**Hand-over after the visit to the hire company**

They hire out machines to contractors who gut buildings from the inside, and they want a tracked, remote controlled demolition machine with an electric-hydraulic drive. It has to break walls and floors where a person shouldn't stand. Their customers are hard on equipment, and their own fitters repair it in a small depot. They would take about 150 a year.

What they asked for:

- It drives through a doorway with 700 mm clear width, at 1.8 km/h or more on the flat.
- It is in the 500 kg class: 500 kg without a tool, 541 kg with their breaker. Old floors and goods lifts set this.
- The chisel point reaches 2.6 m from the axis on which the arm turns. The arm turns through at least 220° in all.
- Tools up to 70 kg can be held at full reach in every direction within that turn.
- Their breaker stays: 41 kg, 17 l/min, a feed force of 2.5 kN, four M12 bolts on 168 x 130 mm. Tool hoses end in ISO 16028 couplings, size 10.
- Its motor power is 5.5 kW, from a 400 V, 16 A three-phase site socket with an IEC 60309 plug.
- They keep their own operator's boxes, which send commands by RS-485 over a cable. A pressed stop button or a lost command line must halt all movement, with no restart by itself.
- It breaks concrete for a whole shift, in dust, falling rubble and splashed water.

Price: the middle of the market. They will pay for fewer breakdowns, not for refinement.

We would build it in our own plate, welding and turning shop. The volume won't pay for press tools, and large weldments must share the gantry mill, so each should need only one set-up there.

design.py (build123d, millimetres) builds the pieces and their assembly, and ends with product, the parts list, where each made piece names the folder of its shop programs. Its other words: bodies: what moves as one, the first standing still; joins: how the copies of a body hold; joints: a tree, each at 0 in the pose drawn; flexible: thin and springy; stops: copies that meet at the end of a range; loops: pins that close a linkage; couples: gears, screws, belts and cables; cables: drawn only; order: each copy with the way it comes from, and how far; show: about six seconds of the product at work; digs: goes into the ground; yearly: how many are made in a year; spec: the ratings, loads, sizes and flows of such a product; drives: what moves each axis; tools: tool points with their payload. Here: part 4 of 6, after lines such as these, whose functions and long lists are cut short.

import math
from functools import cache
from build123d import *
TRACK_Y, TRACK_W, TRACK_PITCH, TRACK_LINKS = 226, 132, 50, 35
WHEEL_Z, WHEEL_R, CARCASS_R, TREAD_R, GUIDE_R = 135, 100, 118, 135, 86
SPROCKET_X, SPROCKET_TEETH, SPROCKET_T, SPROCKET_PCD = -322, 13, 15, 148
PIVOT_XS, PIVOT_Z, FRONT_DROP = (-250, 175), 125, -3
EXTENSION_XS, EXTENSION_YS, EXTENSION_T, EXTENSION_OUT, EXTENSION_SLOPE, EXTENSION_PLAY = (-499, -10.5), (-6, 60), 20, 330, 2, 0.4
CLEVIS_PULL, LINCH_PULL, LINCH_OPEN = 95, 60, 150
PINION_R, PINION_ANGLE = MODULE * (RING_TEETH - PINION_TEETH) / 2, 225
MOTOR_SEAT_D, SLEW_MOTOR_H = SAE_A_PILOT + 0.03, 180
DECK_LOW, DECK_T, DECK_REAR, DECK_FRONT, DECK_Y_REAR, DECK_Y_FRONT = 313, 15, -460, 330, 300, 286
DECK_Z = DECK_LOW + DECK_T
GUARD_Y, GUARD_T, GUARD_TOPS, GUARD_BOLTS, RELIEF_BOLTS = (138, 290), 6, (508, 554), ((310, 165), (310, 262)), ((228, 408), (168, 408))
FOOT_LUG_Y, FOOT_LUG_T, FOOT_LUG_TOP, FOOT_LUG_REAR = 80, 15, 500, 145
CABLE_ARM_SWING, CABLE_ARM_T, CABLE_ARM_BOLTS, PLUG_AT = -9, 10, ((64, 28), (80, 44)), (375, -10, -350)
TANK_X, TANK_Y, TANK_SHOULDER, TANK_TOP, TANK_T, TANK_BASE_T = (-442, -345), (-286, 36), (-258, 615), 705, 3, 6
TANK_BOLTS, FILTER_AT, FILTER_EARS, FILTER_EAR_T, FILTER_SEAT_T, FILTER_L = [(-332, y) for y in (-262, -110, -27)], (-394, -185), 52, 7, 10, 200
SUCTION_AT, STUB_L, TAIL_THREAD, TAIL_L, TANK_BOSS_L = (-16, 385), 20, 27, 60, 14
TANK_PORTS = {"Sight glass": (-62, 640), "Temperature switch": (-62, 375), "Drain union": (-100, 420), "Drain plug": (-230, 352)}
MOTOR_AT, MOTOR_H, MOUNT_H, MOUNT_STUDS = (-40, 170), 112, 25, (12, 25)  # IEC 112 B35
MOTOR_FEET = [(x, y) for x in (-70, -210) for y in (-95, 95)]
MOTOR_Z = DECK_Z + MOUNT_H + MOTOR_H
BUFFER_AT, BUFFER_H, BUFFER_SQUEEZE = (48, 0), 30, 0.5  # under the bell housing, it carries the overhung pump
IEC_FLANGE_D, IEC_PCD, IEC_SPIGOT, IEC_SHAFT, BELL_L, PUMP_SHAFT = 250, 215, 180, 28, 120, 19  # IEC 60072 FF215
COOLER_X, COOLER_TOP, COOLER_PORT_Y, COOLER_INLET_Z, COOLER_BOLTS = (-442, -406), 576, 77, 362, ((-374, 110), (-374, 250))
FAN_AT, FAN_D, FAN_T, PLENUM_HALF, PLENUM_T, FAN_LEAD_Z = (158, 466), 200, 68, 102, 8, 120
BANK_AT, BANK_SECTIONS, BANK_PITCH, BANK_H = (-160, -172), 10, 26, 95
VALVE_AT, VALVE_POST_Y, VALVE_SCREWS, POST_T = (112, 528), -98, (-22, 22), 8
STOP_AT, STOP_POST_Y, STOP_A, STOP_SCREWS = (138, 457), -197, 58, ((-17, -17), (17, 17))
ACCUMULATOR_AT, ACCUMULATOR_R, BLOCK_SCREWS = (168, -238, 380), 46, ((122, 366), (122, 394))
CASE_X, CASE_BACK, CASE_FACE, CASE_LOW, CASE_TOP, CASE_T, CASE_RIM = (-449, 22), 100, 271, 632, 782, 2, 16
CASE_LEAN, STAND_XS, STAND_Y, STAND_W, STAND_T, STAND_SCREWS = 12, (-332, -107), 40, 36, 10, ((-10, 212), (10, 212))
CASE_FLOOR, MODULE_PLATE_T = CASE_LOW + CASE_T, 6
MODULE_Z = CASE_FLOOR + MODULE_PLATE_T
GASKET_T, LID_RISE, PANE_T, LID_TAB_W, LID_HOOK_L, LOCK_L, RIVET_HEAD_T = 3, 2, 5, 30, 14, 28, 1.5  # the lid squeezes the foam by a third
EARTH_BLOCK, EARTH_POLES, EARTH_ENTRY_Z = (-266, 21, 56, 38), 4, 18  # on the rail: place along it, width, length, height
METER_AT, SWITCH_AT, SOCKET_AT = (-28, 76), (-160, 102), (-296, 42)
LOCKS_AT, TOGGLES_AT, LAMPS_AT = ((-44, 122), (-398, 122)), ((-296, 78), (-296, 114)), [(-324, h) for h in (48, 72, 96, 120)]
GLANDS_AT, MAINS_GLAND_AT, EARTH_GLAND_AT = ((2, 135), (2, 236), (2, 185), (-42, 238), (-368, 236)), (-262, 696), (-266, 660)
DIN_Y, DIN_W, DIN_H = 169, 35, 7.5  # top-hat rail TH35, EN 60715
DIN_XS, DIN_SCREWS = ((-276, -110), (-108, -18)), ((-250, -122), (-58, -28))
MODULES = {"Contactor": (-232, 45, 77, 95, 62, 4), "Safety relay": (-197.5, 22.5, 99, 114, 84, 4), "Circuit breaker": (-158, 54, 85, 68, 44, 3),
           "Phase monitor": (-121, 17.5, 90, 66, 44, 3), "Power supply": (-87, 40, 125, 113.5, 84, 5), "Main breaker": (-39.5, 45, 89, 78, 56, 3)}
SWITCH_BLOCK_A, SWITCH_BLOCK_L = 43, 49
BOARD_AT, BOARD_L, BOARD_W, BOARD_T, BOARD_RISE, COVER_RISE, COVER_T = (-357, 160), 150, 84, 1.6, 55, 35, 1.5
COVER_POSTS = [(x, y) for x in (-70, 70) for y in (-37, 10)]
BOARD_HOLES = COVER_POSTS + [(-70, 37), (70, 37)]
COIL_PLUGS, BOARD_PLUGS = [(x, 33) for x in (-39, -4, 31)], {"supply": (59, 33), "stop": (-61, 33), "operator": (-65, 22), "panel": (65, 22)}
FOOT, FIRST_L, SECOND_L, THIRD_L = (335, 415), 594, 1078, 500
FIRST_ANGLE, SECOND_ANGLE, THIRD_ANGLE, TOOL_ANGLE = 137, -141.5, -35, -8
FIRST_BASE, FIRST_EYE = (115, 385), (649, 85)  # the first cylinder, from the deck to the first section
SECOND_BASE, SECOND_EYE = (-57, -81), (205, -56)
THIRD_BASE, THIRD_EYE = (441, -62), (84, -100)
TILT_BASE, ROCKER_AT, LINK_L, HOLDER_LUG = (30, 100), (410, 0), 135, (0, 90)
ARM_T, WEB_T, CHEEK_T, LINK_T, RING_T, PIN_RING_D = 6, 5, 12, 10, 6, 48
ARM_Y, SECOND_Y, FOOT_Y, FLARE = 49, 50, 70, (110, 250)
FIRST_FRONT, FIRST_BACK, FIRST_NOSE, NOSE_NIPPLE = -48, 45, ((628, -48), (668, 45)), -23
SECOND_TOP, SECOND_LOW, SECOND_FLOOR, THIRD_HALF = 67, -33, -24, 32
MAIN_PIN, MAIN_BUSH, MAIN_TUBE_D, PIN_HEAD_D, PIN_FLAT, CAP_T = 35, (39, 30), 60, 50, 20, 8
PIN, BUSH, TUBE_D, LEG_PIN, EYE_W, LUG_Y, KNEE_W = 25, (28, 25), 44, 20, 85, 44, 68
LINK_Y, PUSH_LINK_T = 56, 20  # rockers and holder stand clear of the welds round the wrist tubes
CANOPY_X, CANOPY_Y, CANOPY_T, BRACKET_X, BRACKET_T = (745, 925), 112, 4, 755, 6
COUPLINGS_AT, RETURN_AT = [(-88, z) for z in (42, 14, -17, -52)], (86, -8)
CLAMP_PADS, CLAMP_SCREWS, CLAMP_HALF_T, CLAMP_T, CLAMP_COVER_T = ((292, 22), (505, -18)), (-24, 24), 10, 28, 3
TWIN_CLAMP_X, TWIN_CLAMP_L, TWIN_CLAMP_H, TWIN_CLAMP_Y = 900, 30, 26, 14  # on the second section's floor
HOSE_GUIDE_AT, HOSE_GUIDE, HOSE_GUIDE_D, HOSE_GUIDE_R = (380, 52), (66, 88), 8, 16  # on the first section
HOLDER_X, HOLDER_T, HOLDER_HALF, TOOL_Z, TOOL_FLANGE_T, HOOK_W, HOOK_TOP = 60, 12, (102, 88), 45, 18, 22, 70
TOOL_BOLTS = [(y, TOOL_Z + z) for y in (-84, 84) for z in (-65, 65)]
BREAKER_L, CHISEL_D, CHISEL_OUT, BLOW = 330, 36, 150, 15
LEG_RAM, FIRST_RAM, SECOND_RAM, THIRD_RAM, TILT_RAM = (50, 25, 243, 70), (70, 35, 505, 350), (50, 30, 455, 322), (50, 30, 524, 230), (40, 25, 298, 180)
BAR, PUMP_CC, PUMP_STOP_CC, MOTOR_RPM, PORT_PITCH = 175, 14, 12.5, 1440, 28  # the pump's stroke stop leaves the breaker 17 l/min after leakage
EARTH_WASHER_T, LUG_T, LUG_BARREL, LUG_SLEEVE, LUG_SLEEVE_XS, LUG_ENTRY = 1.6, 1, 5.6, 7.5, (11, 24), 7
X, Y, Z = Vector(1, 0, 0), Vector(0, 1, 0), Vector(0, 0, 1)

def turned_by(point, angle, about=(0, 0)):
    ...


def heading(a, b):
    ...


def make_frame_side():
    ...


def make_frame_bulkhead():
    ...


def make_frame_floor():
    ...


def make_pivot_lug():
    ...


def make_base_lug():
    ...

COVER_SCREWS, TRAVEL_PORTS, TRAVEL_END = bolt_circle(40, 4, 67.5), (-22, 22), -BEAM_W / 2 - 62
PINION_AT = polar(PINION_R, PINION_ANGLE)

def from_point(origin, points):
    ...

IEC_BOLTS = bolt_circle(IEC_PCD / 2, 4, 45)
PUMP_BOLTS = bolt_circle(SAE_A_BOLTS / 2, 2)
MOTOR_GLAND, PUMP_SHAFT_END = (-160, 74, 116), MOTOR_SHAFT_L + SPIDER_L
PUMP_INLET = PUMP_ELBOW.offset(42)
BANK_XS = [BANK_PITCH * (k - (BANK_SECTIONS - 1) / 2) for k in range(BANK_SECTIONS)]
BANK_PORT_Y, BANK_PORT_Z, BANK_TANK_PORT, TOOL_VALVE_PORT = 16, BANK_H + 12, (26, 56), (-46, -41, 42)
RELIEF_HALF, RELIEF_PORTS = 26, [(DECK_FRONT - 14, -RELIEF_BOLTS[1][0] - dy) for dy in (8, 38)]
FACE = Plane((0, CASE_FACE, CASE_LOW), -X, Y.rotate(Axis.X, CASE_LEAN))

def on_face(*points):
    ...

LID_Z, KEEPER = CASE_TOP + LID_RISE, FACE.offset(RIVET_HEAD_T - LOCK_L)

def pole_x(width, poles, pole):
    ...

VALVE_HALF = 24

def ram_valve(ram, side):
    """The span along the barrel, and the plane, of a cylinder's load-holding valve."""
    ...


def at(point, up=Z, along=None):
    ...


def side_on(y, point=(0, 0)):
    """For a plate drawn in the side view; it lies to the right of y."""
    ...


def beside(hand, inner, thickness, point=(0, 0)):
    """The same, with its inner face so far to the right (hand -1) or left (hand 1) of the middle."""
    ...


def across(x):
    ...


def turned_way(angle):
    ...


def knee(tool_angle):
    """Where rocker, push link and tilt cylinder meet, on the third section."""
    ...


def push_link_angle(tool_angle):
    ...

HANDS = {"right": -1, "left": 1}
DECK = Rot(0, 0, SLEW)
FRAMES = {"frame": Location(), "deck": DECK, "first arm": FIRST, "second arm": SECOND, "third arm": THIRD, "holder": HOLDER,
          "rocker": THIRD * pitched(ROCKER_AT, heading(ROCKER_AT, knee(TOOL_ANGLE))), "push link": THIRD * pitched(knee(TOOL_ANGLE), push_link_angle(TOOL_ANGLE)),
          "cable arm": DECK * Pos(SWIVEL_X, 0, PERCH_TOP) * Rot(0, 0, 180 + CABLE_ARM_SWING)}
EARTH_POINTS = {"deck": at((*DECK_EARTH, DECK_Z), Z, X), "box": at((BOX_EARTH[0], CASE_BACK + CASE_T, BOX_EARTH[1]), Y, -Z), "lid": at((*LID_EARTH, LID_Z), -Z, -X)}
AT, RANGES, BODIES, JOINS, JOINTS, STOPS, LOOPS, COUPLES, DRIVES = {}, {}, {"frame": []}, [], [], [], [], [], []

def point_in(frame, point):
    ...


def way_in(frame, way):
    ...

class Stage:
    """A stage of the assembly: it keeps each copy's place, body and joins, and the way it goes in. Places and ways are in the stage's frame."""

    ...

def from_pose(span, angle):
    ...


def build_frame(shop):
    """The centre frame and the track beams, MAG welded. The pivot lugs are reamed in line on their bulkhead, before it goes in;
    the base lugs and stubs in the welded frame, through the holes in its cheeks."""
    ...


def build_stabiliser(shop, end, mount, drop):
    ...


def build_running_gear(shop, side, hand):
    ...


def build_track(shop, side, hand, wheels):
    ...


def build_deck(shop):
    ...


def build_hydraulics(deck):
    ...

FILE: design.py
def build_power_pack(deck):
    feet = from_point(MOTOR_AT, MOTOR_FEET)
    deck.screw("Motor mount", Z, *[(*p, DECK_Z) for p in feet], travel=20)
    deck.screw("Pump buffer", Z, (*from_point(MOTOR_AT, [BUFFER_AT])[0], DECK_Z), travel=20)
    pack = deck.aside(place=Pos(*MOTOR_AT, MOTOR_Z))
    motor = pack.unit(Location(), ("Motor housing", "deck"), ("Motor shaft", "pump shaft"))
    pack.put("Jaw coupling", way=X, body="pump shaft", press=motor[1:])  # both hubs are keyed and held by set screws
    pack.put("Bell housing", way=X)
    pack.screw_each("Bolt M12x30", -X, *[(-14, y, z) for y, z in IEC_BOLTS], travel=30.5)
    pack.unit(Location(), ("Pump housing", "deck"), ("Pump shaft", "pump shaft"), way=X)
    JOINS.append(["Pump shaft-1", "Jaw coupling-1", "press"])
    pack.screw("Cap screw M10x30", X, *[(BELL_L + 14, y, z) for y, z in PUMP_BOLTS], travel=32)
    deck.fit(pack, "power pack", path=deck.moves(25 * Z, 300 * Y))
    deck.on("deck", pack.frame * PUMP_INLET.location).screw("Hose tail", Z, (0, 0, 0), travel=25)
    for x, y in feet:
        deck.screw_each("Lock nut M10", Z, (x, y, DECK_Z + MOUNT_H + 12), travel=13.5, then=[-11 * Y, 42 * X, -48 * Y] * (y < MOTOR_AT[1]))
    deck.joint("pump", "pump shaft", (*MOTOR_AT, MOTOR_Z), X)
    DRIVES.append({"joint": "pump", "by": motor, "rated": 36, "peak": 90, "speed": MOTOR_RPM * 6, "brake": False})


def build_guards(deck):
    (inner, outer), (low, high) = GUARD_Y, GUARD_TOPS
    slope = heading((inner, low), (outer, high))
    bar_y, bar_z = turned_by((55, 6), slope, (inner, low))
    for side, hand in HANDS.items():
        guard = deck.aside()
        shield = guard.put(side.capitalize() + " guard", at((DECK_FRONT + GUARD_T * (hand < 0), 0, 0), hand * X, hand * Y))
        guard.put("Guard foot", at((0, 0, DECK_Z + GUARD_T * (hand < 0)), hand * Z, X), way=-X, weld=shield)
        guard.put("Guard bar", at((DECK_FRONT + GUARD_T / 2, hand * bar_y, bar_z), (hand * Y).rotate(Axis.X, hand * slope)), weld=shield)
        if side == "right":
            guard.put("Slew relief valve", way=-X)
            guard.screw("Bolt M8x20", X, *[(DECK_FRONT + GUARD_T, -y, z) for y, z in RELIEF_BOLTS])
        deck.fit(guard, side + " guard", X)
        deck.screw_each("Bolt M10x16", Z, *[(x, hand * y, DECK_Z + GUARD_T) for x, y in GUARD_BOLTS], travel=20)


def build_control_box(deck):
    box = deck.aside()
    tray = box.put("Box tray")
    box.put("Module plate", Pos(0, 0, CASE_FLOOR), way=Y, weld=tray)
    face = box.put("Box face", way=Y, weld=tray)
    for x, way in ((CASE_X[0], -X), (CASE_X[1] - CASE_T, X)):
        wall = box.put("Box end", across(x), way=way, weld=tray + face)
        box.put("Box rim", Pos(x + CASE_T if way.X < 0 else x - 8, 0, CASE_TOP - CASE_T), weld=wall)
    box.screw("Cable gland", -Z, *[(*p, CASE_LOW) for p in GLANDS_AT])
    for x, y in GLANDS_AT:
        box.screw_each("Panel nut M20", Z, (x, y, CASE_FLOOR), travel=12, then=[Vector(-10, 175 - y)])
    box.screw("Mains gland", -Y, (MAINS_GLAND_AT[0], CASE_BACK, MAINS_GLAND_AT[1]))
    box.screw("Panel nut M25", Y, (MAINS_GLAND_AT[0], CASE_BACK + CASE_T, MAINS_GLAND_AT[1]), travel=20)
    box.screw("Cable gland", -Y, (EARTH_GLAND_AT[0], CASE_BACK, EARTH_GLAND_AT[1]))
    box.screw("Panel nut M20", Y, (EARTH_GLAND_AT[0], CASE_BACK + CASE_T, EARTH_GLAND_AT[1]), travel=20)
    box.earth_point(tray, EARTH_POINTS["box"])
    panel = box.on("deck", DECK * FACE.location)
    panel.put("Rivet nut", *[Pos(*p, 0) for p in on_face(*LOCKS_AT)], travel=30, crimp=face)
    for piece, d, points in (("Hour meter", 40, [METER_AT]), ("Control socket", 16, [SOCKET_AT]), ("Toggle switch", 12, TOGGLES_AT), ("Pilot lamp", 8, LAMPS_AT)):
        panel.put(piece, *[Pos(*p, 0) for p in on_face(*points)], travel=60)
        panel.screw_each(f"Panel nut M{d}", -Z, *[(*p, -CASE_T) for p in on_face(*points)], travel=52, then=[30 * Y])
    card = box.on("deck", DECK * Pos(*BOARD_AT, MODULE_Z))
    top = BOARD_RISE + BOARD_T
    card.screw("Long standoff", Z, *[(*p, 0) for p in BOARD_HOLES])
    card.put("Valve driver board", Pos(0, 0, BOARD_RISE), travel=100)
    card.screw("Short standoff", Z, *[(*p, top) for p in COVER_POSTS])
    card.screw("Pan screw M3x6", Z, *[(*p, top) for p in BOARD_HOLES[len(COVER_POSTS):]])
    card.put("Board cover", Pos(0, 0, top + COVER_RISE))
    card.screw("Pan screw M3x6", Z, *[(*p, top + COVER_RISE + COVER_T) for p in COVER_POSTS])
    box.put("Lid gasket", Pos(0, 0, CASE_TOP), travel=20, glue=tray)
    deck.fit(box, "control box")
    deck.screw("Cap screw M6x10", Z, *[(x + dx, y, CASE_FLOOR) for x in STAND_XS for dx, y in STAND_SCREWS])

    seats = {piece: (sizes[0], DIN_Y, MODULE_Z + DIN_H) for piece, sizes in MODULES.items()}
    supply = deck.aside()  # longer than the opening is wide, it goes in along the box on its own rail, and is turned inside
    short_rail = supply.put("Short din rail", Pos(0, DIN_Y, MODULE_Z))
    supply.put("Power supply", Pos(*seats["Power supply"]), snap=short_rail)
    deck.fit(supply, "power supply", turn={"at": point_in(DECK, seats["Power supply"]), "axis": [0, 0, 1], "angle": 90}, path=deck.moves(-24 * Y, 160 * Z))
    rail = deck.put("Din rail", Pos(0, DIN_Y, MODULE_Z), travel=160)
    deck.screw("Pan screw M4x6", Z, *[(x, DIN_Y, MODULE_Z + 1) for xs in DIN_SCREWS for x in xs], travel=160)
    panel, switch = deck.on("deck", DECK * FACE.location), on_face(SWITCH_AT)[0]
    panel.put("Phase switch", Pos(*switch, 0), travel=40)
    panel.step([panel.add_copy("Switch block", at((*switch, -CASE_T), -Z, X))], -Z, 0, path=panel.moves(-45 * Z, 100 * Y))
    under_switch = deck.step([deck.add_copy("Circuit breaker", Pos(*seats["Circuit breaker"]))], Z, 0, path=deck.moves(6 * Z, -55 * X, 160 * Z))
    JOINS.append([*under_switch, *rail, "snap"])
    for piece, seat in (("Phase monitor", rail), ("Safety relay", rail), ("Contactor", rail), ("Main breaker", short_rail)):
        deck.put(piece, Pos(*seats[piece]), travel=160, snap=seat)
    deck.put("Earth terminals", Pos(EARTH_BLOCK[0], DIN_Y, MODULE_Z + DIN_H), travel=160, snap=rail)

    lid = deck.aside()
    frame = lid.put("Box lid")
    lid.earth_point(frame, EARTH_POINTS["lid"])
    lid.put("Lid pane", Pos(0, 0, LID_Z + CASE_T), glue=frame)
    deck.fit(lid, "box lid", path=deck.moves(9 * Y, 70 * FACE.y_dir))
    panel.screw("Box lock", Z, *[(*p, RIVET_HEAD_T) for p in on_face(*LOCKS_AT)])


def pin_rings(arm, sides, half, *points):
    for point in points:
        rings = [arm.put("Pin ring", beside(hand, half, RING_T, point), way=hand * Y, weld=sides[hand]) for hand in HANDS.values()]
        arm.flags(rings[1], half + RING_T, point)


def build_first_arm(shop):
    arm = Stage("first arm")
    front = arm.put("First arm front")
    sides = {hand: arm.put(f"First arm {side} side", way=hand * Y, weld=front) for side, hand in HANDS.items()}
    both = sides[-1] + sides[1]
    arm.put("First arm back", Pos(0, 0, 33), weld=both)
    tubes = arm.tube("Foot tube", (0, 0), FOOT_LUG_Y - 0.5, 180, both), arm.tube("Joint tube", (FIRST_L, 0), SECOND_Y - 0.5, NOSE_NIPPLE, both)
    for hand in HANDS.values():
        arm.put("Foot rib", beside(hand, LUG_Y, FOOT_Y - ARM_T - LUG_Y), way=-Z, weld=front + sides[hand])
    pin_rings(arm, sides, ARM_Y, FIRST_EYE)
    arm.flags(sides[1], FOOT_Y, SECOND_BASE)
    arm.put("Hose guide", Pos(0, -ARM_Y - (HOSE_GUIDE[0] + HOSE_GUIDE_D) / 2, HOSE_GUIDE_AT[1]) * across(HOSE_GUIDE_AT[0]), way=-Y, weld=sides[-1])
    arm.put("Hood rest", Pos(305, -ARM_Y, -15) * Rot(0, FIRST_ANGLE, 180), way=-Y, weld=sides[-1])
    arm.bushes("Bush 35", MAIN_BUSH[1], MAIN_TUBE_D, *tubes)
    first, deck = shop.on("first arm"), shop.on("deck")
    first.fit(arm, "first arm", -Z)
    deck.main_pin("Foot pin", FOOT, FOOT_LUG_Y + FOOT_LUG_T)
    first.pin("Narrow pin", FIRST_EYE, ARM_Y + RING_T)
    deck.pitch_joint("first arm", "first arm", FOOT, from_pose(RANGES["first arm"], FIRST_ANGLE))
    first.cylinder("second arm", "Second", SECOND_RAM, SECOND_BASE, lambda a: turned_by(SECOND_EYE, a, (FIRST_L, 0)), SECOND_ANGLE, "second arm", 20, -Z)
    first.pin("Rib pin", SECOND_BASE, FOOT_Y)


def build_second_arm(shop):
    arm = Stage("second arm")
    floor = arm.put("Second arm floor", Pos(0, 0, SECOND_FLOOR))
    sides = {hand: arm.put("Second arm side", beside(hand, SECOND_Y - ARM_T, ARM_T), way=hand * Y, weld=floor) for hand in HANDS.values()}
    top = arm.put("Second arm top", weld=sides[-1] + sides[1])
    for piece, x in (("Rear cheek", 0), ("Fork cheek", SECOND_L)):
        cheeks = [arm.put(piece, beside(hand, SECOND_Y, CHEEK_T), way=hand * Y, weld=sides[hand]) for hand in HANDS.values()]
        arm.put("Lock tab", beside(1, SECOND_Y + CHEEK_T, RING_T, (x, 0)) * Rot(0, 0, 180 * (x > 0)), way=Y, weld=cheeks[1])
    pin_rings(arm, sides, SECOND_Y, SECOND_EYE, THIRD_BASE)
    for hand, point in zip(HANDS.values(), CLAMP_PADS):
        arm.put("Clamp pad", beside(hand, SECOND_Y, CHEEK_T, point), way=hand * Y, weld=sides[hand])
    canopy = arm.put("Coupling canopy", weld=top)
    arm.put("Coupling bracket", across(BRACKET_X), way=-Z, weld=canopy + sides[-1])
    arm.put("Return bracket", across(BRACKET_X), way=-Z, weld=canopy + sides[1])
    arm.put("Slot trim", side_on(-SECOND_Y), way=-Y, travel=30, snap=sides[-1])
    face = SECOND_Y + CHEEK_T
    stacks = [("Clamp half", CLAMP_HALF_T)], [("Hose clamp", CLAMP_T), ("Clamp cover", CLAMP_COVER_T)]
    for hand, (x, z), stack, bolt in zip(HANDS.values(), CLAMP_PADS, stacks, ("Bolt M6x16", "Bolt M6x40")):
        y = face
        for piece, height in stack:
            arm.put(piece, at((x, hand * y, z), hand * Y, X), way=hand * Y)
            y += height
        arm.screw(bolt, hand * Y, *[(x, hand * y, z + dz) for dz in CLAMP_SCREWS])
    arm.put("Twin clamp", Pos(TWIN_CLAMP_X, 0, SECOND_FLOOR + WEB_T), way=X, travel=230)
    arm.screw("Bolt M6x40", -Z, (TWIN_CLAMP_X, 0, SECOND_FLOOR))
    arm.screw_each("Lock nut M6", Z, (TWIN_CLAMP_X, 0, SECOND_FLOOR + WEB_T + TWIN_CLAMP_H), travel=12, then=[230 * X])
    for piece, points in (("Bulkhead union", COUPLINGS_AT[:2]), ("Tool coupling", [*COUPLINGS_AT[2:], RETURN_AT])):
        arm.screw(piece, X, *[(BRACKET_X + BRACKET_T, *p) for p in points], travel=62)
        arm.screw("Bulkhead nut", -X, *[(BRACKET_X, *p) for p in points], travel=56)
    second = shop.on("second arm")
    second.fit(arm, "second arm", turned_way(60))
    second.main_pin("Joint pin", (0, 0), SECOND_Y + CHEEK_T)
    second.pin("Cylinder pin", SECOND_EYE, SECOND_Y + RING_T)
    shop.on("first arm").pitch_joint("second arm", "second arm", (FIRST_L, 0), from_pose(RANGES["second arm"], SECOND_ANGLE))
    second.cylinder("third arm", "Third", THIRD_RAM, THIRD_BASE, lambda a: turned_by(THIRD_EYE, a, (SECOND_L, 0)), THIRD_ANGLE, "third arm", 30, -Z, travel=70)
    second.pin("Cylinder pin", THIRD_BASE, SECOND_Y + RING_T)


def build_third_arm(shop):
    arm = Stage("third arm")
    sides = {-1: arm.put("Third arm side", beside(-1, ARM_Y - ARM_T, ARM_T))}
    webs = arm.put("Third arm web", Pos(0, 0, -THIRD_HALF), Pos(0, 0, THIRD_HALF - WEB_T), way=Y, weld=sides[-1])
    sides[1] = arm.put("Third arm side", beside(1, ARM_Y - ARM_T, ARM_T), way=Y, weld=webs)
    both = sides[-1] + sides[1]
    root = arm.tube("Joint tube", (0, 0), SECOND_Y - 0.5, 180, both)
    wrists = [arm.tube("Wrist tube", point, LINK_Y - 0.5, grease, both) for point, grease in ((ROCKER_AT, -90), ((THIRD_L, 0), 0))]
    pin_rings(arm, sides, ARM_Y, THIRD_EYE, TILT_BASE)
    arm.bushes("Bush 35", MAIN_BUSH[1], MAIN_TUBE_D, root)
    arm.bushes("Bush 25", BUSH[1], TUBE_D, *wrists)
    third, second = shop.on("third arm"), shop.on("second arm")
    third.fit(arm, "third arm", X)
    second.main_pin("Joint pin", (SECOND_L, 0), SECOND_Y + CHEEK_T, -X)
    third.pin("Narrow pin", THIRD_EYE, ARM_Y + RING_T)
    second.pitch_joint("third arm", "third arm", (SECOND_L, 0), from_pose(RANGES["third arm"], THIRD_ANGLE))
    third.cylinder("tool tilt", "Tilt", TILT_RAM, TILT_BASE, knee, TOOL_ANGLE, "rocker", 50, Z, pulls=True)
    third.pin("Narrow pin", TILT_BASE, ARM_Y + RING_T)


def build_tool(shop):
    third, rocker, holder, outer, eyes = shop.on("third arm"), shop.on("rocker"), shop.on("holder"), LINK_Y + LINK_T, ((0, 0), (LINK_L, 0))
    link, inner = Stage("push link"), KNEE_W / 2 + 1
    bridge = link.put("Link bridge", side_on(inner, (LINK_L / 2 + 8, 0)))
    for hand in HANDS.values():
        cheek = link.put("Push link", beside(hand, inner, PUSH_LINK_T), way=hand * Y, weld=bridge)
        link.put("Link bush", *[beside(hand, inner, PUSH_LINK_T, p) for p in eyes], way=hand * Y, travel=25, press=cheek)
        link.screw("Grease nipple", Z, *[(x, hand * (inner + PUSH_LINK_T / 2), 25) for x, _ in eyes])
    third.fit(link, "push link")
    rocker.put("Tilt link", beside(-1, LINK_Y, LINK_T), way=-Y)
    left = rocker.aside()
    left.flags(left.put("Tilt link", beside(1, LINK_Y, LINK_T)), outer, *eyes)
    rocker.fit(left, "left rocker", Y)
    for point in eyes:
        rocker.pin("Link pin", point, outer)
    head = Stage("holder")
    base = head.put("Holder plate", across(HOLDER_X))
    cheeks = head.put("Holder side", *[beside(hand, LINK_Y, LINK_T) for hand in HANDS.values()], way=-Z, travel=200, weld=base)
    head.flags(cheeks[1:], outer, (0, 0), HOLDER_LUG)
    holder.fit(head, "tool holder", X)
    for point in ((0, 0), HOLDER_LUG):
        holder.pin("Link pin", point, outer)
    holder.unit(at((HOLDER_X + HOLDER_T, 0, TOOL_Z), X, Y), ("Breaker body", "holder"), ("Breaker chisel", "chisel"), travel=2 * HOLDER_HALF[1] + 10)
    holder.locked_bolts("Bolt M12x30", -X, *[(HOLDER_X, y, z) for y, z in TOOL_BOLTS])

    rocker_angle = lambda a: heading(ROCKER_AT, knee(a))
    fold = lambda a: push_link_angle(a) - rocker_angle(a)
    low, high = RANGES["tool tilt"]
    angles = [low + (high - low) * k / 100 for k in range(101)]
    swing = lambda angle: (min(map(angle, angles)) - angle(TOOL_ANGLE) - 0.1, max(map(angle, angles)) - angle(TOOL_ANGLE) + 0.1)
    third.pitch_joint("tool tilt", "holder", (THIRD_L, 0), from_pose((low, high), TOOL_ANGLE))
    third.pitch_joint("rocker", "rocker", ROCKER_AT, swing(rocker_angle))
    rocker.pitch_joint("push link", "push link", (LINK_L, 0), swing(fold))
    holder.loop("push link", "holder", HOLDER_LUG)
    holder.joint("blow", "chisel", (HOLDER_X + HOLDER_T + BREAKER_L, 0, TOOL_Z), X, (-BLOW, 0), "slide", holds_by="load")  # oil and the work move the chisel


def build():
    shop = Stage("frame")
    mounts = build_frame(shop)
    wheels = {side: build_running_gear(shop, side, hand) for side, hand in HANDS.items()}
    for end, mount, drop in zip(("rear", "front"), mounts, (0, FRONT_DROP)):
        build_stabiliser(shop, end, mount, drop)
    for side, hand in HANDS.items():
        build_track(shop, side, hand, wheels[side])
    build_deck(shop)
    deck = shop.on("deck")
    build_hydraulics(deck)
    build_power_pack(deck)
    deck.cylinder("first arm", "First", FIRST_RAM, FIRST_BASE, lambda a: turned_by(FIRST_EYE, a, FOOT), FIRST_ANGLE, "first arm", 20, turned_way(37), pulls=True)
    deck.pin("Cylinder pin", FIRST_BASE, LUG_Y + CHEEK_T)
    build_first_arm(shop)
    build_second_arm(shop)
    build_third_arm(shop)
    build_tool(shop)
    build_guards(deck)
    build_control_box(deck)
    return shop.steps


ORDER = build()


# Hoses and cables: an end is a body, a point on it and the way out of the fitting

def end(body, point, way, place=Location()):
    return body, Vector(point_in(FRAMES[body] * place, point)), Vector(way_in(FRAMES[body] * place, way))


def run(d, finish, start, *stretches):
    """A hose or cable from one end to another; each stretch between is a body and points on it."""
    *stretches, last = stretches
    stops = [start, *[(body, Vector(point_in(FRAMES[body], p))) for body, *points in stretches for p in points], last]
    legs = [(b[1] - a[1]).normalized() for a, b in zip(stops, stops[1:])]
    ways = [start[2], *[(a + b).normalized() for a, b in zip(legs, legs[1:])], -last[2]]
    return {"d": d, "finish": finish, "through": [[stop[0], [round(v, 1) for v in stop[1]], [round(v, 3) for v in way]] for stop, way in zip(stops, ways)]}


SECTIONS = ["left track", "right track", "rear stabiliser", "front stabiliser", "third arm", "tool", "slew", "first arm", "second arm", "tool tilt"]
BANK, PACK, PANEL = Pos(*BANK_AT, DECK_Z), Pos(*MOTOR_AT, MOTOR_Z), FACE.location
BANK_END = BANK_SECTIONS * BANK_PITCH / 2
TOOL_VALVE = at((VALVE_AT[0], VALVE_POST_Y - POST_T, VALVE_AT[1]), -Y, X)
BLACK, GREEN, PALE, RED, EARTH = "black rubber", "#2f4f45 rubber", "#4d4a47 rubber", "red rubber", "#7fa52b rubber"
HARNESS_AT = -280, 184, 768
MESH_GRIP = (358, -10, -150), (334, -10, 50), (319, -10, 177), (267, -10, 213), (199, -10, 200), (119, -9, 136), (56, -4, 92), (19, 2, 47)
HARNESS_FORK = end("deck", HARNESS_AT, -X)


def bank_port(section, hand):
    return end("deck", (BANK_XS[SECTIONS.index(section)], hand * BANK_PORT_Y, BANK_PORT_Z), Z, BANK)


def bracket_port(point, way, length):
    return end("second arm", (BRACKET_X + BRACKET_T + way * length, *point), way * X)


def ram_port(joint, ram, side, hand, way):
    """One of the two ports of a cylinder's load-holding valve, on its rear end or on a flank; the way is in the valve's own plane."""
    (start, stop), top = ram_valve(ram, side)
    point = (start, hand * PORT_PITCH / 2, 8) if way.X else ((start + stop + hand * PORT_PITCH) / 2, way.Y * VALVE_HALF, 8)
    return end(joint + " barrel", point, way, top.location)


def travel_port(hand, x):
    return end("frame", (SPROCKET_X + x, hand * (TRACK_Y + TRAVEL_END - 9), WHEEL_Z + 9.5), Z)


def slew_port(hand):
    return end("deck", (0, hand * PORT_PITCH / 2, SLEW_MOTOR_H + 14), Z, Pos(*PINION_AT, DECK_Z) * Rot(0, 0, PINION_ANGLE))


def terminal(module_name, pole, hand):
    x, width, length, _, shoulder, poles = MODULES[module_name]
    return end("deck", (x + pole_x(width, poles, pole), DIN_Y + hand * (length / 2 - 8), MODULE_Z + DIN_H + shoulder), Z)


def earth_terminal(pole, hand):
    x, width, length, _ = EARTH_BLOCK
    return end("deck", (x + pole_x(width, EARTH_POLES, pole), DIN_Y + hand * length / 2, MODULE_Z + DIN_H + EARTH_ENTRY_Z), hand * Y)


def earth_lug(name):
    return end("deck", (LUG_SLEEVE_XS[1] - LUG_ENTRY, 0, EARTH_WASHER_T + LUG_BARREL / 2), X, EARTH_POINTS[name])


def earth_core(k):
    """Where an earth wire enters the sheath of the cable in a gland of the box's floor."""
    return end("deck", (GLANDS_AT[k][0], GLANDS_AT[k][1] + 4.5, CASE_LOW + 4), Z)


def breaker_outlet(pole):
    """The control breaker lies under the switch, so its outgoing wires leave by its end face."""
    x, width, length, _, shoulder, poles = MODULES["Circuit breaker"]
    return end("deck", (x + pole_x(width, poles, pole), DIN_Y + length / 2, MODULE_Z + DIN_H + shoulder / 2), Y)


def switch_terminal(hand):
    (x, up), = on_face(SWITCH_AT)
    return end("deck", (x + hand * SWITCH_BLOCK_A / 2, up, -25), hand * X, PANEL)

def guided(across_arm, up):
    """The stretch through the hose guide on the first section."""
    x, z = HOSE_GUIDE_AT
    return "first arm", (x, -ARM_Y - (HOSE_GUIDE[0] + HOSE_GUIDE_D) / 2 + across_arm, z + up)


def twin_clamped(hand):
    """The stretch through the clamp inside the second section."""
    return "second arm", *[(TWIN_CLAMP_X + dx, hand * TWIN_CLAMP_Y, SECOND_FLOOR + WEB_T + TWIN_CLAMP_H / 2) for dx in (-50, -20, 20, 40)]


def board_terminal(point):
    return end("deck", (*point, BOARD_RISE + BOARD_T + 10), Z, Pos(*BOARD_AT, MODULE_Z))


def behind_face(point, depth):
    return end("deck", (*on_face(point)[0], -depth), -Z, PANEL)


def box_gland(k):
    """The stretch down through a gland in the floor of the control box."""
    return "deck", (*GLANDS_AT[k], CASE_LOW + 14), (*GLANDS_AT[k], CASE_LOW - 6), (*GLANDS_AT[k], CASE_LOW - 26)


# Rails
#   400 V three-phase, 16 A: plug, supply cable 5 x 2.5 mm2, main breaker (overload release at 12 A), reversing switch, contactor (18 A), motor (11.7 A) by 4 x 2.5 mm2 in conduit.
#   Earth: the supply's core ends on the bridged earth terminals; one wire each leads from them to the studs of box, lid and deck, to the motor, the fan and the power supply.
#   400 V control, three-pole 4 A breaker behind the reversing switch: L1, L2 and L3 to the phase monitor and the cooler's fan (0.15 A), L1 and L2 to the power supply.
#   24 V, 5 A from the power supply: always on for the board's logic and the operator's box (0.5 A fuse) and the safety relay; through the safety relay for the contactor's coil,
#     the hour meter and the valve coils (5 A fuse, which the supply's 30 A pulse clears). 5 V, 0.5 A: the board's own step-down converter.
# Drives: the motor turns the pump (17 l/min up to 165 bar, about 16 at 175), and one section of the valve bank feeds each track motor, the slew motor, each cylinder and the tool.
#   The board regulates the current of the bank's 20 pilot coils and the tool valve's (0.35 A each, eleven at most together) through the valve harness.
#   Each coil has two switches: its own on the low side, which limits its current and shuts off when hot, and a common one in the coils' 24 V, which the watchdog holds.
#   Current in a coil that is not commanded, a lost command line or a stalled processor lets the watchdog fall within 0.1 s: it opens the common switch and the board's contact in the stop chain.
#   It reads the phase monitor, the thermal switches and the safety relay, and shows them on three lamps; the fourth shows the 24 V.
#   The operator's box commands it by RS-485 at the socket; the box and its cable are left out
#   For the breaker it opens the tool valve, and the tool section calls for full pressure; the green hose (3/8 inch, 4 m/s, 1.2 bar) returns straight to the bank's tank gallery.
#   Two-way tools run from the tool section alone, through the tool valve's line and the free coupling.
#   Oil releases the spring brakes of the tracks and the slew; load-holding valves hold the cylinders, and the relief valve cushions the slew. The joints have no encoders.
# Cooling air: in through the underside of the rear wall, through the fan and the oil cooler (500 m3/h, 18 K at 3 kW), and on over the motor, whose own fan draws the same way.
# Stop chain: the stop button and the operator's stop open both channels of the safety relay. The phase monitor, the motor's thermal switch (two more cores in the conduit),
#   the oil temperature switch and the board's contact lie in its supply. One of its outputs drops the contactor, another the valve coils, so that the pump stops and every valve centres.
#   Nothing starts again by itself: the relay waits until the lower toggle or the operator's start button is pressed and let go, with the contactor's mirror contact closed.
# Every hose to the arm passes the foot pivot and the second pivot, and is long enough with the arm stretched out
CABLES = [
    # Third arm cylinder, by way of the two unions
    run(14, BLACK, bank_port("third arm", 1), ("deck", (-165, -153, 508), (-98, -139, 558), (-24, -126, 498), (11, -122, 422), (102, -114, 370), (210, -135, 351), (302, -115, 391)),
        ("first arm", (43, -113, -19), (150, -126, -14), (256, -133, -4)), guided(-20, -24), ("first arm", (462, -118, 36), (598, -133, 25)),
        ("second arm", (61, -157, 49), (155, -152, -34), (240, -164, -110), (326, -170, -178), (428, -171, -196), (525, -164, -139), (587, -150, -52), (646, -138, 16),
         (736, -124, 88), (807, -103, 147), (880, -92, 179), (941, -91, 165), (969, -94, 108), (937, -94, 53), (876, -90, 38)),
        bracket_port(COUPLINGS_AT[0], 1, 54)),
    run(14, BLACK, bracket_port(COUPLINGS_AT[0], -1, 56),
        ("second arm", (604, -91, 41), (457, -96, 37), (348, -71, 2), (303, -62, -70), (321, -92, -148), (411, -114, -157), (473, -82, -121)),
        ram_port("third arm", THIRD_RAM, -Z, -1, Y)),
    run(14, BLACK, bank_port("third arm", -1), ("deck", (-167, -185, 523), (-100, -164, 581), (-19, -133, 519), (32, -130, 420), (98, -129, 379), (209, -129, 394), (302, -126, 413)),
        ("first arm", (55, -130, -28), (160, -147, -11), (266, -112, 29)), guided(-20, -6), ("first arm", (480, -99, 39), (595, -122, 14)),
        ("second arm", (49, -120, 55), (202, -115, -53), (312, -112, -64), (465, -112, -27), (609, -104, 8)), bracket_port(COUPLINGS_AT[1], -1, 56)),
    run(14, BLACK, bracket_port(COUPLINGS_AT[1], 1, 54),
        ("second arm", (892, -90, 1), (957, -91, 14), (995, -85, 82), (953, -75, 148), (888, -69, 161), (821, -64, 139), (759, -60, 96), (688, -64, 27), (634, -101, -17), (567, -116, -75)),
        ram_port("third arm", THIRD_RAM, -Z, 1, Y)),
    # Tool: second line, pressure, return, and the two hoses to the breaker
    run(14, BLACK, bank_port("tool", -1), ("deck", (-135, -189, 507), (-79, -181, 541), (-13, -172, 503), (36, -170, 412), (105, -154, 344), (213, -150, 358), (303, -131, 386)),
        ("first arm", (27, -125, -34), (149, -119, -44), (263, -83, -1)), guided(-2, -24), ("first arm", (471, -84, 44), (566, -91, 27)),
        ("second arm", (43, -91, 25), (158, -93, -5), (271, -94, -25), (412, -88, -20), (565, -77, -20)), bracket_port(COUPLINGS_AT[2], -1, 58)),
    run(19, BLACK, end("deck", (0, -76, 42), -Y, TOOL_VALVE), ("deck", (145, -149, 389), (233, -135, 378), (300, -144, 405)),
        ("first arm", (42, -146, -22), (145, -151, -59), (245, -114, -11)), guided(0, 0), ("first arm", (493, -95, 59), (602, -113, 30)),
        ("second arm", (22, -115, 80), (186, -93, 113), (328, -82, 87), (449, -78, 41), (575, -95, -25)), bracket_port(COUPLINGS_AT[3], -1, 58)),
    run(19, GREEN, end("deck", (BANK_END + 22, *BANK_TANK_PORT), X, BANK), ("deck", (43, -139, 385), (138, -118, 343), (215, -118, 348), (268, -110, 401)),
        ("first arm", (86, -122, 7), (166, -124, 5), (257, -81, 31)), guided(-18, 15), ("first arm", (524, -101, 79), (650, -104, 83), (727, -62, 88), (739, 8, 103), (676, 68, 125), (586, 81, 132), (489, 81, 85)),
        ("second arm", (177, 82, -91), (323, 80, -20)),
        ("second arm", *[(CLAMP_PADS[1][0] + dx, SECOND_Y + CHEEK_T + CLAMP_T / 2, CLAMP_PADS[1][1]) for dx in (-45, -20, 20, 45)]),
        ("second arm", (610, 78, -17)), bracket_port(RETURN_AT, -1, 58)),
    run(19, BLACK, bracket_port(COUPLINGS_AT[3], 1, 72), ("second arm", (931, -94, -37), (1036, -103, -1)),
        ("third arm", (43, -105, 33), (199, -96, 42), (347, -90, -4), (448, -104, 0)), ("holder", (-8, -116, 43), (15, -108, 201), (95, -55, 225)),
        end("holder", (-30, 96, 70), Y, at((HOLDER_X + HOLDER_T, 0, TOOL_Z), X, Y))),
    run(19, BLACK, bracket_port(RETURN_AT, 1, 72), ("second arm", (935, 92, -2), (1035, 99, 6)), ("third arm", (47, 102, 26), (198, 96, 40), (347, 90, -4), (449, 104, 0)),
        ("holder", (-8, 115, 43), (16, 108, 201), (95, 55, 225)), end("holder", (30, 96, 70), Y, at((HOLDER_X + HOLDER_T, 0, TOOL_Z), X, Y))),
    run(14, BLACK, bank_port("tool", 1), ("deck", (-132, -146, 483), (-93, -139, 511), (-31, -157, 526)), end("deck", TOOL_VALVE_PORT, -X, TOOL_VALVE)),
    # Tilt cylinder: round the foot, up the first section, round its head, inside the second, and in a free loop over the third pivot
    run(14, BLACK, bank_port("tool tilt", 1), ("deck", (-24, -157, 474), (20, -156, 484), (76, -143, 442), (136, -166, 343), (241, -145, 348), (294, -123, 356)),
        ("first arm", (-55, -109, 7), (-49, -95, -62), (19, -82, -103), (152, -88, -80), (253, -66, -7)), guided(16, -24), ("first arm", (478, -73, 54), (576, -88, 40)),
        ("second arm", (27, -90, 37), (138, -72, 10), (232, -94, -45), (301, -89, -41), (343, -49, -41), (380, 1, -22), (441, 14, 21), (600, -9, -5)),
        twin_clamped(-1), ("second arm", (1011, -14, 10)), ("third arm", (-82, -14, 120), (-40, -14, 158)), ram_port("tool tilt", TILT_RAM, Z, -1, -X)),
    run(14, BLACK, bank_port("tool tilt", -1), ("deck", (-11, -187, 488), (44, -177, 490), (94, -167, 430), (134, -155, 371), (186, -184, 340), (282, -201, 362)),
        ("first arm", (70, -180, 10), (171, -118, 62), (266, -63, 38)), guided(-2, 26), ("first arm", (487, -82, 84), (617, -71, 59)),
        ("second arm", (8, -104, 43), (141, -99, -20), (265, -114, -41), (334, -87, -41), (372, -45, -40), (408, 4, -25), (474, 31, 15), (622, 8, -5)),
        twin_clamped(1), ("second arm", (1011, 14, 10)), ("third arm", (-82, 14, 120), (-40, 14, 158)), ram_port("tool tilt", TILT_RAM, Z, 1, -X)),
    # Second arm cylinder
    run(14, GREEN, bank_port("second arm", 1), ("deck", (-39, -154, 486), (20, -140, 484), (71, -144, 388), (115, -139, 349), (283, -129, 337)),
        ("first arm", (-87, -106, 24), (-133, -71, -39), (-115, -36, -92), (-64, -18, -115)), ram_port("second arm", SECOND_RAM, -Z, 1, -X)),
    run(14, BLACK, bank_port("second arm", -1), ("deck", (-46, -197, 495), (9, -200, 504), (64, -185, 439), (104, -178, 383), (216, -170, 356), (306, -133, 366)),
        ("first arm", (-26, -128, -22), (-4, -117, -90), (15, -81, -118)), ram_port("second arm", SECOND_RAM, -Z, 1, Y)),
    # First arm cylinder
    run(14, PALE, bank_port("first arm", 1), ("deck", (-105, -165, 519), (-78, -191, 609), (20, -181, 618), (46, -121, 510), (51, -102, 463)),
        ram_port("first arm", FIRST_RAM, Z, -1, -Y)),
    run(14, BLACK, bank_port("first arm", -1), ("deck", (-106, -199, 525), (-103, -224, 645), (-24, -207, 682), (40, -152, 617), (46, -117, 535)),
        ram_port("first arm", FIRST_RAM, Z, 1, -Y)),
    # Slew: valve bank, relief valve, motor
    run(14, PALE, bank_port("slew", -1),
        ("deck", (-136, -209, 512), (-188, -270, 526), (-211, -304, 445), (-145, -280, 369), (-12, -265, 373), (121, -273, 408), (215, -247, 501), (285, -218, 504)),
        end("deck", (*RELIEF_PORTS[1], RELIEF_BOLTS[0][1] + RELIEF_HALF + 12), Z)),
    run(14, BLACK, bank_port("slew", 1),
        ("deck", (-133, -170, 508), (-180, -222, 532), (-234, -252, 475), (-206, -253, 402), (-60, -248, 395), (37, -217, 419), (93, -190, 437), (195, -166, 490), (282, -171, 501)),
        end("deck", (*RELIEF_PORTS[0], RELIEF_BOLTS[0][1] + RELIEF_HALF + 12), Z)),
    run(12, BLACK, slew_port(1), ("deck", (-38, -97, 582), (13, -130, 576), (49, -126, 466), (124, -123, 419), (233, -160, 420)),
        end("deck", (DECK_FRONT - 38, -RELIEF_BOLTS[1][0], RELIEF_BOLTS[1][1] + PORT_PITCH / 2), -X)),
    run(12, BLACK, slew_port(-1), ("deck", (-59, -74, 588), (-1, -103, 586), (37, -110, 467), (108, -121, 404), (230, -159, 396)),
        end("deck", (DECK_FRONT - 38, -RELIEF_BOLTS[1][0], RELIEF_BOLTS[1][1] - PORT_PITCH / 2), -X)),
    # Power pack: suction, pressure, signal, accumulator, leak oil, return
    run(34, BLACK, end("deck", (0, 0, TAIL_L), Z, PACK * PUMP_INLET.location), ("deck", (55, 91, 591), (0, 77, 583), (-35, 62, 563), (-72, 29, 517), (-123, -11, 440), (-169, -19, 406), (-209, -20, 392)),
        end("deck", (TANK_X[1] + STUB_L + TAIL_L, *SUCTION_AT), X)),
    run(19, BLACK, end("deck", (BELL_L + 133, 28, 76), Z, PACK),
        ("deck", (226, 187, 648), (293, 138, 679), (351, 100, 609), (304, 126, 449), (213, 157, 381), (102, 168, 360), (46, 124, 359), (30, 58, 353), (30, 7, 354), (31, -52, 373), (21, -101, 429), (-13, -117, 539), (-36, -134, 646), (14, -146, 695), (83, -151, 680)),
        end("deck", (0, 76, 42), Y, TOOL_VALVE)),
    run(16, PALE, end("deck", (-56, 0, 42), -X, TOOL_VALVE), ("deck", (-12, -180, 525), (-32, -266, 519), (35, -326, 482), (97, -280, 425), (69, -204, 398)),
        end("deck", (BANK_END + 22, 0, 73), X, BANK)),
    run(12, BLACK, end("deck", (BANK_END + 22, 0, 39), X, BANK),
        ("deck", (35, -154, 370), (55, -104, 376), (39, -7, 375), (19, 66, 365), (26, 127, 351), (74, 173, 340), (200, 170, 361), (283, 174, 444), (302, 217, 584), (237, 218, 625), (187, 203, 596)),
        end("deck", (BELL_L + 95, 25, 78), Z, PACK)),
    run(12, BLACK, end("deck", (56, 0, 42), X, TOOL_VALVE),
        ("deck", (222, -169, 532), (233, -234, 539), (164, -290, 533), (63, -285, 496), (31, -261, 438), (52, -244, 394)), end("deck", (96, *ACCUMULATOR_AT[1:]), -X)),
    run(10, BLACK, end("deck", (BELL_L + 80, 54, -15), Y, PACK),
        ("deck", (147, 275, 434), (102, 296, 385), (57, 250, 344), (44, 173, 343), (5, 115, 336), (-73, 36, 338), (-132, -11, 347), (-204, -65, 390), (-260, -93, 413)),
        end("deck", (TANK_X[1] + TANK_BOSS_L + 24, *TANK_PORTS["Drain union"]), X)),
    run(19, BLACK, end("deck", (-BANK_END - 23, 0, 79), Z, BANK), ("deck", (-309, -162, 483), (-287, -111, 540), (-253, -33, 530), (-244, 34, 440), (-284, 63, 388), (-338, 75, 366)),
        end("deck", (COOLER_X[1] + 14, COOLER_PORT_Y, COOLER_INLET_Z), X)),
    run(19, BLACK, end("deck", (sum(COOLER_X) / 2, COOLER_PORT_Y, COOLER_TOP + 14), Z), ("deck", (-416, 76, 661), (-404, 49, 719), (-396, -10, 748), (-394, -81, 746)),
        end("deck", (0, 52, 28), Y, Pos(*FILTER_AT, TANK_TOP + FILTER_SEAT_T))),
    # Undercarriage: down through the slew ring
    run(12, BLACK, bank_port("left track", 1), ("deck", (-283, -153, 520), (-294, -108, 592), (-250, -28, 604), (-146, -46, 553), (-45, 3, 426), (-11, 11, 344)),
        ("frame", (15, 13, 250), (-14, 46, 197), (-81, 97, 174), (-189, 108, 164), (-258, 96, 189), (-288, 90, 175)), travel_port(1, TRAVEL_PORTS[1])),
    run(12, PALE, bank_port("left track", -1),
        ("deck", (-278, -199, 496), (-270, -234, 592), (-216, -190, 666), (-167, -84, 609), (-106, -18, 515), (-61, 4, 429), (-19, 2, 336)),
        ("frame", (-1, 24, 252), (-33, 55, 205), (-103, 106, 182), (-190, 122, 167), (-254, 112, 189), (-318, 91, 190)), travel_port(1, TRAVEL_PORTS[0])),
    run(12, BLACK, bank_port("right track", 1), ("deck", (-248, -151, 511), (-220, -112, 564), (-169, -56, 554), (-107, -20, 492), (-52, -11, 418), (-25, -11, 336)),
        ("frame", (-13, 20, 253), (-29, -5, 190), (-99, -80, 162), (-185, -108, 161), (-256, -95, 189), (-287, -89, 175)), travel_port(-1, TRAVEL_PORTS[1])),
    run(12, BLACK, bank_port("right track", -1),
        ("deck", (-249, -201, 488), (-226, -255, 565), (-164, -238, 621), (-123, -137, 608), (-91, -34, 545), (-36, -19, 435), (-13, -17, 336)),
        ("frame", (-24, -5, 254), (-45, -33, 205), (-111, -98, 167), (-191, -121, 166), (-253, -113, 189), (-317, -92, 190)), travel_port(-1, TRAVEL_PORTS[0])),
    run(12, PALE, bank_port("rear stabiliser", 1), ("deck", (-219, -149, 499), (-188, -120, 542), (-134, -76, 546), (-42, -31, 515), (-19, -33, 421), (13, -21, 337)),
        ("frame", (-9, -20, 252), (-44, -19, 191), (-120, -9, 166), (-198, -13, 174), (-252, -36, 189)), ram_port("rear stabiliser", LEG_RAM, Y, -1, -X)),
    run(12, BLACK, bank_port("rear stabiliser", -1),
        ("deck", (-222, -200, 487), (-193, -239, 551), (-106, -239, 592), (-47, -163, 576), (-25, -90, 517), (-5, -26, 414), (18, -8, 338)),
        ("frame", (2, -28, 251), (-24, -23, 177), (-100, 4, 143), (-189, 1, 161), (-238, -23, 172)), ram_port("rear stabiliser", LEG_RAM, Y, 1, -X)),
    run(12, BLACK, bank_port("front stabiliser", 1), ("deck", (-200, -143, 493), (-186, -97, 513), (-154, -52, 475), (-110, -25, 423), (-59, 13, 402), (-12, 23, 380), (19, 16, 335)),
        ("frame", (15, -15, 250), (40, -7, 205), (81, 1, 182), (128, 14, 178), (179, 36, 190)), ram_port("front stabiliser", LEG_RAM, Y, -1, -X)),
    run(12, PALE, bank_port("front stabiliser", -1),
        ("deck", (-200, -191, 467), (-212, -212, 560), (-230, -152, 613), (-221, -76, 554), (-173, -57, 436), (-123, -24, 396), (-51, 23, 378), (1, 26, 331)),
        ("frame", (11, -3, 244), (34, 2, 191), (87, 0, 168), (126, 8, 167), (159, 21, 171)), ram_port("front stabiliser", LEG_RAM, Y, 1, -X)),
    # Supply: plug, cable arm, swivel, gland, main breaker, reversing switch
    run(16, BLACK, end("cable arm", PLUG_AT, Z), ("cable arm", (368, -10, -250), *MESH_GRIP), ("deck", (-343, -8, 790), (-308, -2, 737), (-275, 30, 701)),
        end("deck", (MAINS_GLAND_AT[0], CASE_BACK - 22, MAINS_GLAND_AT[1]), -Y)),
    run(21, "#77797b rubber", end("cable arm", MESH_GRIP[0], Vector(MESH_GRIP[1]) - Vector(367, -10, -250)), ("cable arm", *MESH_GRIP[1:-1]),
        end("cable arm", MESH_GRIP[-1], (40, 0, 80))),
    run(8, PALE, end("deck", (MAINS_GLAND_AT[0], CASE_BACK - 22, MAINS_GLAND_AT[1]), Y), ("deck", (MAINS_GLAND_AT[0], CASE_BACK + 12, MAINS_GLAND_AT[1])),
        ("deck", (-264, 138, 714), (-253, 146, 763), (-199, 134, 780), (-140, 138, 777), (-85, 139, 774), (-50, 135, 747)), terminal("Main breaker", 1, -1)),
    run(8, PALE, terminal("Main breaker", 1, 1), ("deck", (-50, 204, 752), (-79, 218, 764), (-127, 225, 729)), switch_terminal(-1)),
    # Earth, each wire on a terminal of its own: supply, box, lid (long enough to lay it aside), deck, motor, fan, power supply
    run(3.5, EARTH, end("deck", (MAINS_GLAND_AT[0], CASE_BACK + 4, MAINS_GLAND_AT[1] - 5), Y), ("deck", (-262, 114, 688)), earth_terminal(2, -1)),
    run(3.5, EARTH, earth_lug("box"), ("deck", (-258, 113, 712), (-256, 119, 685)), earth_terminal(3, -1)),
    run(3.5, EARTH, earth_lug("lid"), ("deck", (-402, 141, 777), (-424, 121, 752), (-390, 107, 733), (-316, 113, 726), (-276, 113, 690)), earth_terminal(0, -1)),
    run(6, EARTH, earth_terminal(1, -1), ("deck", *[(EARTH_GLAND_AT[0], CASE_BACK + dy, EARTH_GLAND_AT[1]) for dy in (14, -6, -26)]),
        ("deck", (-262, 38, 642), (-241, 26, 560), (-220, 28, 404), (-222, 28, 343)), earth_lug("deck")),
    run(3.5, EARTH, earth_terminal(3, 1), ("deck", (-247, 226, 658), (-171, 239, 655), (-81, 256, 661), (-16, 247, 670)), earth_core(1)),
    run(2.5, EARTH, earth_terminal(0, 1), ("deck", (-283, 222, 654), (-319, 242, 656), (-355, 243, 660)), earth_core(4)),
    run(2.5, EARTH, earth_terminal(1, 1), ("deck", (-255, 232, 656), (-151, 257, 657), (-81, 252, 698), (-93, 235, 746)), terminal("Power supply", 4, 1)),
    # Motor: switch, contactor, conduit
    run(8, BLACK, switch_terminal(1), ("deck", (-211, 225, 736), (-231, 205, 756), (-229, 167, 759), (-226, 143, 739)), terminal("Contactor", 2, -1)),
    run(8, BLACK, terminal("Contactor", 2, 1), ("deck", (-242, 215, 753), (-281, 231, 746), (-285, 235, 705), (-240, 224, 685), (-170, 234, 701), (-134, 251, 687), (-13, 238, 672)), box_gland(1),
        end("deck", (*GLANDS_AT[1], CASE_LOW - 30), Z)),
    run(16, PALE, end("deck", (*GLANDS_AT[1], CASE_LOW - 22), -Z), ("deck", (-6, 249, 573), (-41, 285, 550), (-82, 291, 550), (-150, 248, 578)), end("deck", (MOTOR_GLAND[0] + 28, *MOTOR_GLAND[1:]), X, PACK)),
    # Control supply: breaker, phase monitor, fan, power supply, safety relay, board
    run(4, BLACK, terminal("Contactor", 3, -1), ("deck", (-219, 130, 745), (-199, 110, 764), (-170, 112, 744), (-175, 132, 708)), terminal("Circuit breaker", 0, -1)),
    run(4, BLACK, breaker_outlet(2), ("deck", (-141, 237, 683), (-133, 242, 717), (-122, 216, 720)), terminal("Phase monitor", 1, 1)),
    run(4, BLACK, breaker_outlet(1), ("deck", (-150, 233, 673), (-129, 245, 693), (-133, 242, 742), (-113, 233, 750)), terminal("Power supply", 0, 1)),
    run(6, BLACK, breaker_outlet(0), ("deck", (-192, 239, 663), (-253, 238, 648), (-331, 234, 672), (-357, 236, 665)), box_gland(4),
        ("deck", (-375, 221, 577), (-399, 175, 579)), end("deck", (COOLER_X[0], FAN_AT[0], FAN_AT[1] + FAN_LEAD_Z), X)),
    run(2.5, RED, terminal("Power supply", 0, -1), ("deck", (-122, 121, 764), (-135, 126, 728)), terminal("Phase monitor", 2, -1)),
    run(3, RED, terminal("Phase monitor", 0, -1), ("deck", (-136, 132, 738), (-171, 128, 757)), terminal("Safety relay", 3, -1)),
    run(3, RED, terminal("Safety relay", 0, 1), ("deck", (-214, 201, 764), (-232, 190, 744)), terminal("Contactor", 3, 1)),
    run(3, RED, terminal("Safety relay", 1, 1), ("deck", (-215, 211, 763), (-260, 205, 766), (-289, 197, 736)), board_terminal(BOARD_PLUGS["supply"])),
    run(3, RED, terminal("Power supply", 1, -1), ("deck", (-111, 117, 764), (-190, 123, 769), (-265, 165, 763), (-295, 186, 740)),
        board_terminal((BOARD_PLUGS["supply"][0] - 3.5, BOARD_PLUGS["supply"][1]))),
    # Valve harness, stop chain, control socket and panel
    run(12, PALE, board_terminal(COIL_PLUGS[1]), ("deck", (-339, 191, 751)), ("deck", HARNESS_AT), ("deck", (-197, 173, 772), (-90, 163, 777), (-26, 146, 750), (2, 135, 697)),
        box_gland(0), ("deck", (0, 128, 576), (-8, 83, 527), (-16, 35, 468), (1, -20, 445), (1, -48, 433), (-23, -92, 407)),
        end("deck", (BANK_END + 1, 54, 75), Y, BANK)),
    run(6, PALE, board_terminal(COIL_PLUGS[0]), ("deck", (-388, 190, 736), (-360, 186, 761)), HARNESS_FORK),
    run(6, PALE, board_terminal(COIL_PLUGS[2]), ("deck", (-324, 192, 725), (-312, 188, 753)), HARNESS_FORK),
    run(5, BLACK, end("deck", (BANK_END + 1, 49, 84), Z, BANK), ("deck", (-25, -127, 452), (6, -169, 547), (39, -260, 567), (90, -283, 542)),
        end("deck", (0, 0, 136), Z, TOOL_VALVE)),
    run(7, BLACK, terminal("Safety relay", 2, 1), ("deck", (-181, 205, 764), (-139, 192, 780), (-77, 186, 776), (-20, 186, 746), (0, 185, 690)), box_gland(2),
        ("deck", (8, 175, 582), (50, 105, 548), (90, 72, 512), (107, 36, 499), (97, -45, 500), (45, -150, 488), (41, -202, 457)),
        end("deck", (-STOP_A / 2 - 10, 0, 12), -X, at((STOP_AT[0], STOP_POST_Y - POST_T, STOP_AT[1]), -Y, X))),
    run(6, BLACK, terminal("Phase monitor", 1, -1), ("deck", (-131, 149, 735), (-124, 173, 765), (-71, 225, 752), (-51, 233, 696), (-45, 236, 670)), box_gland(3),
        ("deck", (-30, 241, 583), (6, 249, 541), (16, 286, 450), (29, 241, 356), (35, 170, 348), (2, 118, 345), (-60, 36, 343), (-128, -20, 346), (-248, -53, 363)),
        end("deck", (TANK_X[1] + TANK_BOSS_L + 24, *TANK_PORTS["Temperature switch"]), X)),
    run(4, BLACK, behind_face(SOCKET_AT, 18), ("deck", (-311, 211, 675), (-359, 212, 720), (-404, 195, 739)), board_terminal(BOARD_PLUGS["operator"])),
    run(4, GREEN, behind_face(TOGGLES_AT[1], 24), ("deck", (-296, 201, 734), (-295, 187, 724)), board_terminal(BOARD_PLUGS["panel"])),
    run(2.5, RED, terminal("Safety relay", 0, -1), ("deck", (-215, 130, 758), (-255, 160, 756), (-283, 180, 736)), board_terminal((BOARD_PLUGS["panel"][0] + 5, BOARD_PLUGS["panel"][1]))),
    run(3, RED, board_terminal(BOARD_PLUGS["stop"]), ("deck", (-412, 185, 745), (-360, 150, 759), (-240, 128, 770), (-208, 127, 757)), terminal("Safety relay", 1, -1)),
    run(4, RED, behind_face(SOCKET_AT, 18), ("deck", (-287, 211, 680), (-269, 207, 726), (-239, 216, 769), (-202, 214, 764)), terminal("Safety relay", 3, 1)),
    run(2.5, RED, behind_face(TOGGLES_AT[0], 24), ("deck", (-296, 205, 711), (-277, 196, 743), (-253, 198, 734)), terminal("Contactor", 0, 1)),
    run(2, GREEN, behind_face(LAMPS_AT[0], 12), ("deck", (-322, 218, 683)), behind_face(LAMPS_AT[1], 12)),
    run(2, GREEN, behind_face(LAMPS_AT[1], 12), ("deck", (-325, 209, 706)), behind_face(LAMPS_AT[2], 12)),
    run(2, GREEN, behind_face(LAMPS_AT[2], 12), ("deck", (-320, 206, 731)), behind_face(LAMPS_AT[3], 12)),
    run(3, GREEN, behind_face(LAMPS_AT[3], 12), ("deck", (-336, 208, 744), (-383, 196, 743), (-401, 193, 726)),
        board_terminal((COIL_PLUGS[0][0] - 10, COIL_PLUGS[0][1]))),
    run(2.5, BLACK, behind_face(METER_AT, 32), ("deck", (-31, 205, 725), (-48, 211, 737), (-65, 212, 767), (-147, 205, 762), (-223, 196, 754)), terminal("Contactor", 1, 1)),
]


def ram_name(ram):
    return "hydraulic cylinder {0}/{1} x {3}, {2} closed, bushed eyes with grease nipples, load-holding valve, 180 bar".format(*ram)


def tapped(d, points, span, plane=Plane.XY):
    pitch = {3: 0.5, 6: 1, 8: 1.25, 10: 1.5, 12: 1.75, 18: 1.5, 27: 2}[d]
    return [{"male": False, "d": d, "pitch": pitch, "from": point_in(plane.location, (*p, span[0])), "to": point_in(plane.location, (*p, span[1]))} for p in points]


def threaded(d, pitch, span, male=True):
    return [{"male": male, "d": d, "pitch": pitch, "from": [0, 0, span[0]], "to": [0, 0, span[1]]}]


def move_to(seconds, arm, legs=(0, 0), tracks=200):
    joints = "slew", "first arm", "second arm", "third arm", "tool tilt", "rear stabiliser", "front stabiliser", "left track", "right track"
    return {"move": dict(zip(joints, (*arm, *legs, tracks, tracks))), "seconds": seconds}


def extend(rings, pins, bars, legs):
    corners, parts = [f"{end} {side}" for end in ("rear", "front") for side in HANDS], {"linch ring": rings, "linch pin": pins, "bar": bars, "leg": legs}
    return {"move": {f"{corner} {part}": value for corner in corners for part, value in parts.items()}, "seconds": 0.2}


UNLOCKED = LINCH_OPEN, LINCH_PULL, CLEVIS_PULL, EXTENSION_OUT
LEGS_DOWN = -17.5, -17.5 - FRONT_DROP  # the four runners stand on the floor
BLOWS = [{"move": {"blow": depth}, "seconds": 0.1} for depth in (-BLOW, 0) * 3]
S235, S355, DC01, WEAR = "mild steel S235", "structural steel S355", "steel DC01", "wear steel 450 HB"
C45, CRMO, MNCR, IRON, ALU, FR4 = "steel C45", "alloy steel 42CrMo4", "case-hardening steel 16MnCr5", "ductile iron", "aluminium 5052-H32", "FR4"
YELLOW, GREY, WHITE, DARK = "#e6b422 paint", "#aeb4b8 paint", "#e4e5e2 paint", "#3a3b3d paint"
RUST, WORN, STEEL, ZINC = "#5e4a3e paint", "#77736b paint", "steel", "zinc steel"

if __name__ == "__main__":
    assembly = Compound(children=[
        *[place * make_frame_floor() for place in AT["Frame floor"]],  # Frame floor
        *[place * make_frame_bulkhead() for place in AT["Frame bulkhead"]],  # Frame bulkhead
        *[place * make_pivot_lug() for place in AT["Pivot lug"]],  # Pivot lug
        *[place * make_base_lug() for place in AT["Base lug"]],  # Base lug
        *[place * make_frame_side() for place in AT["Frame side"]],  # Frame side
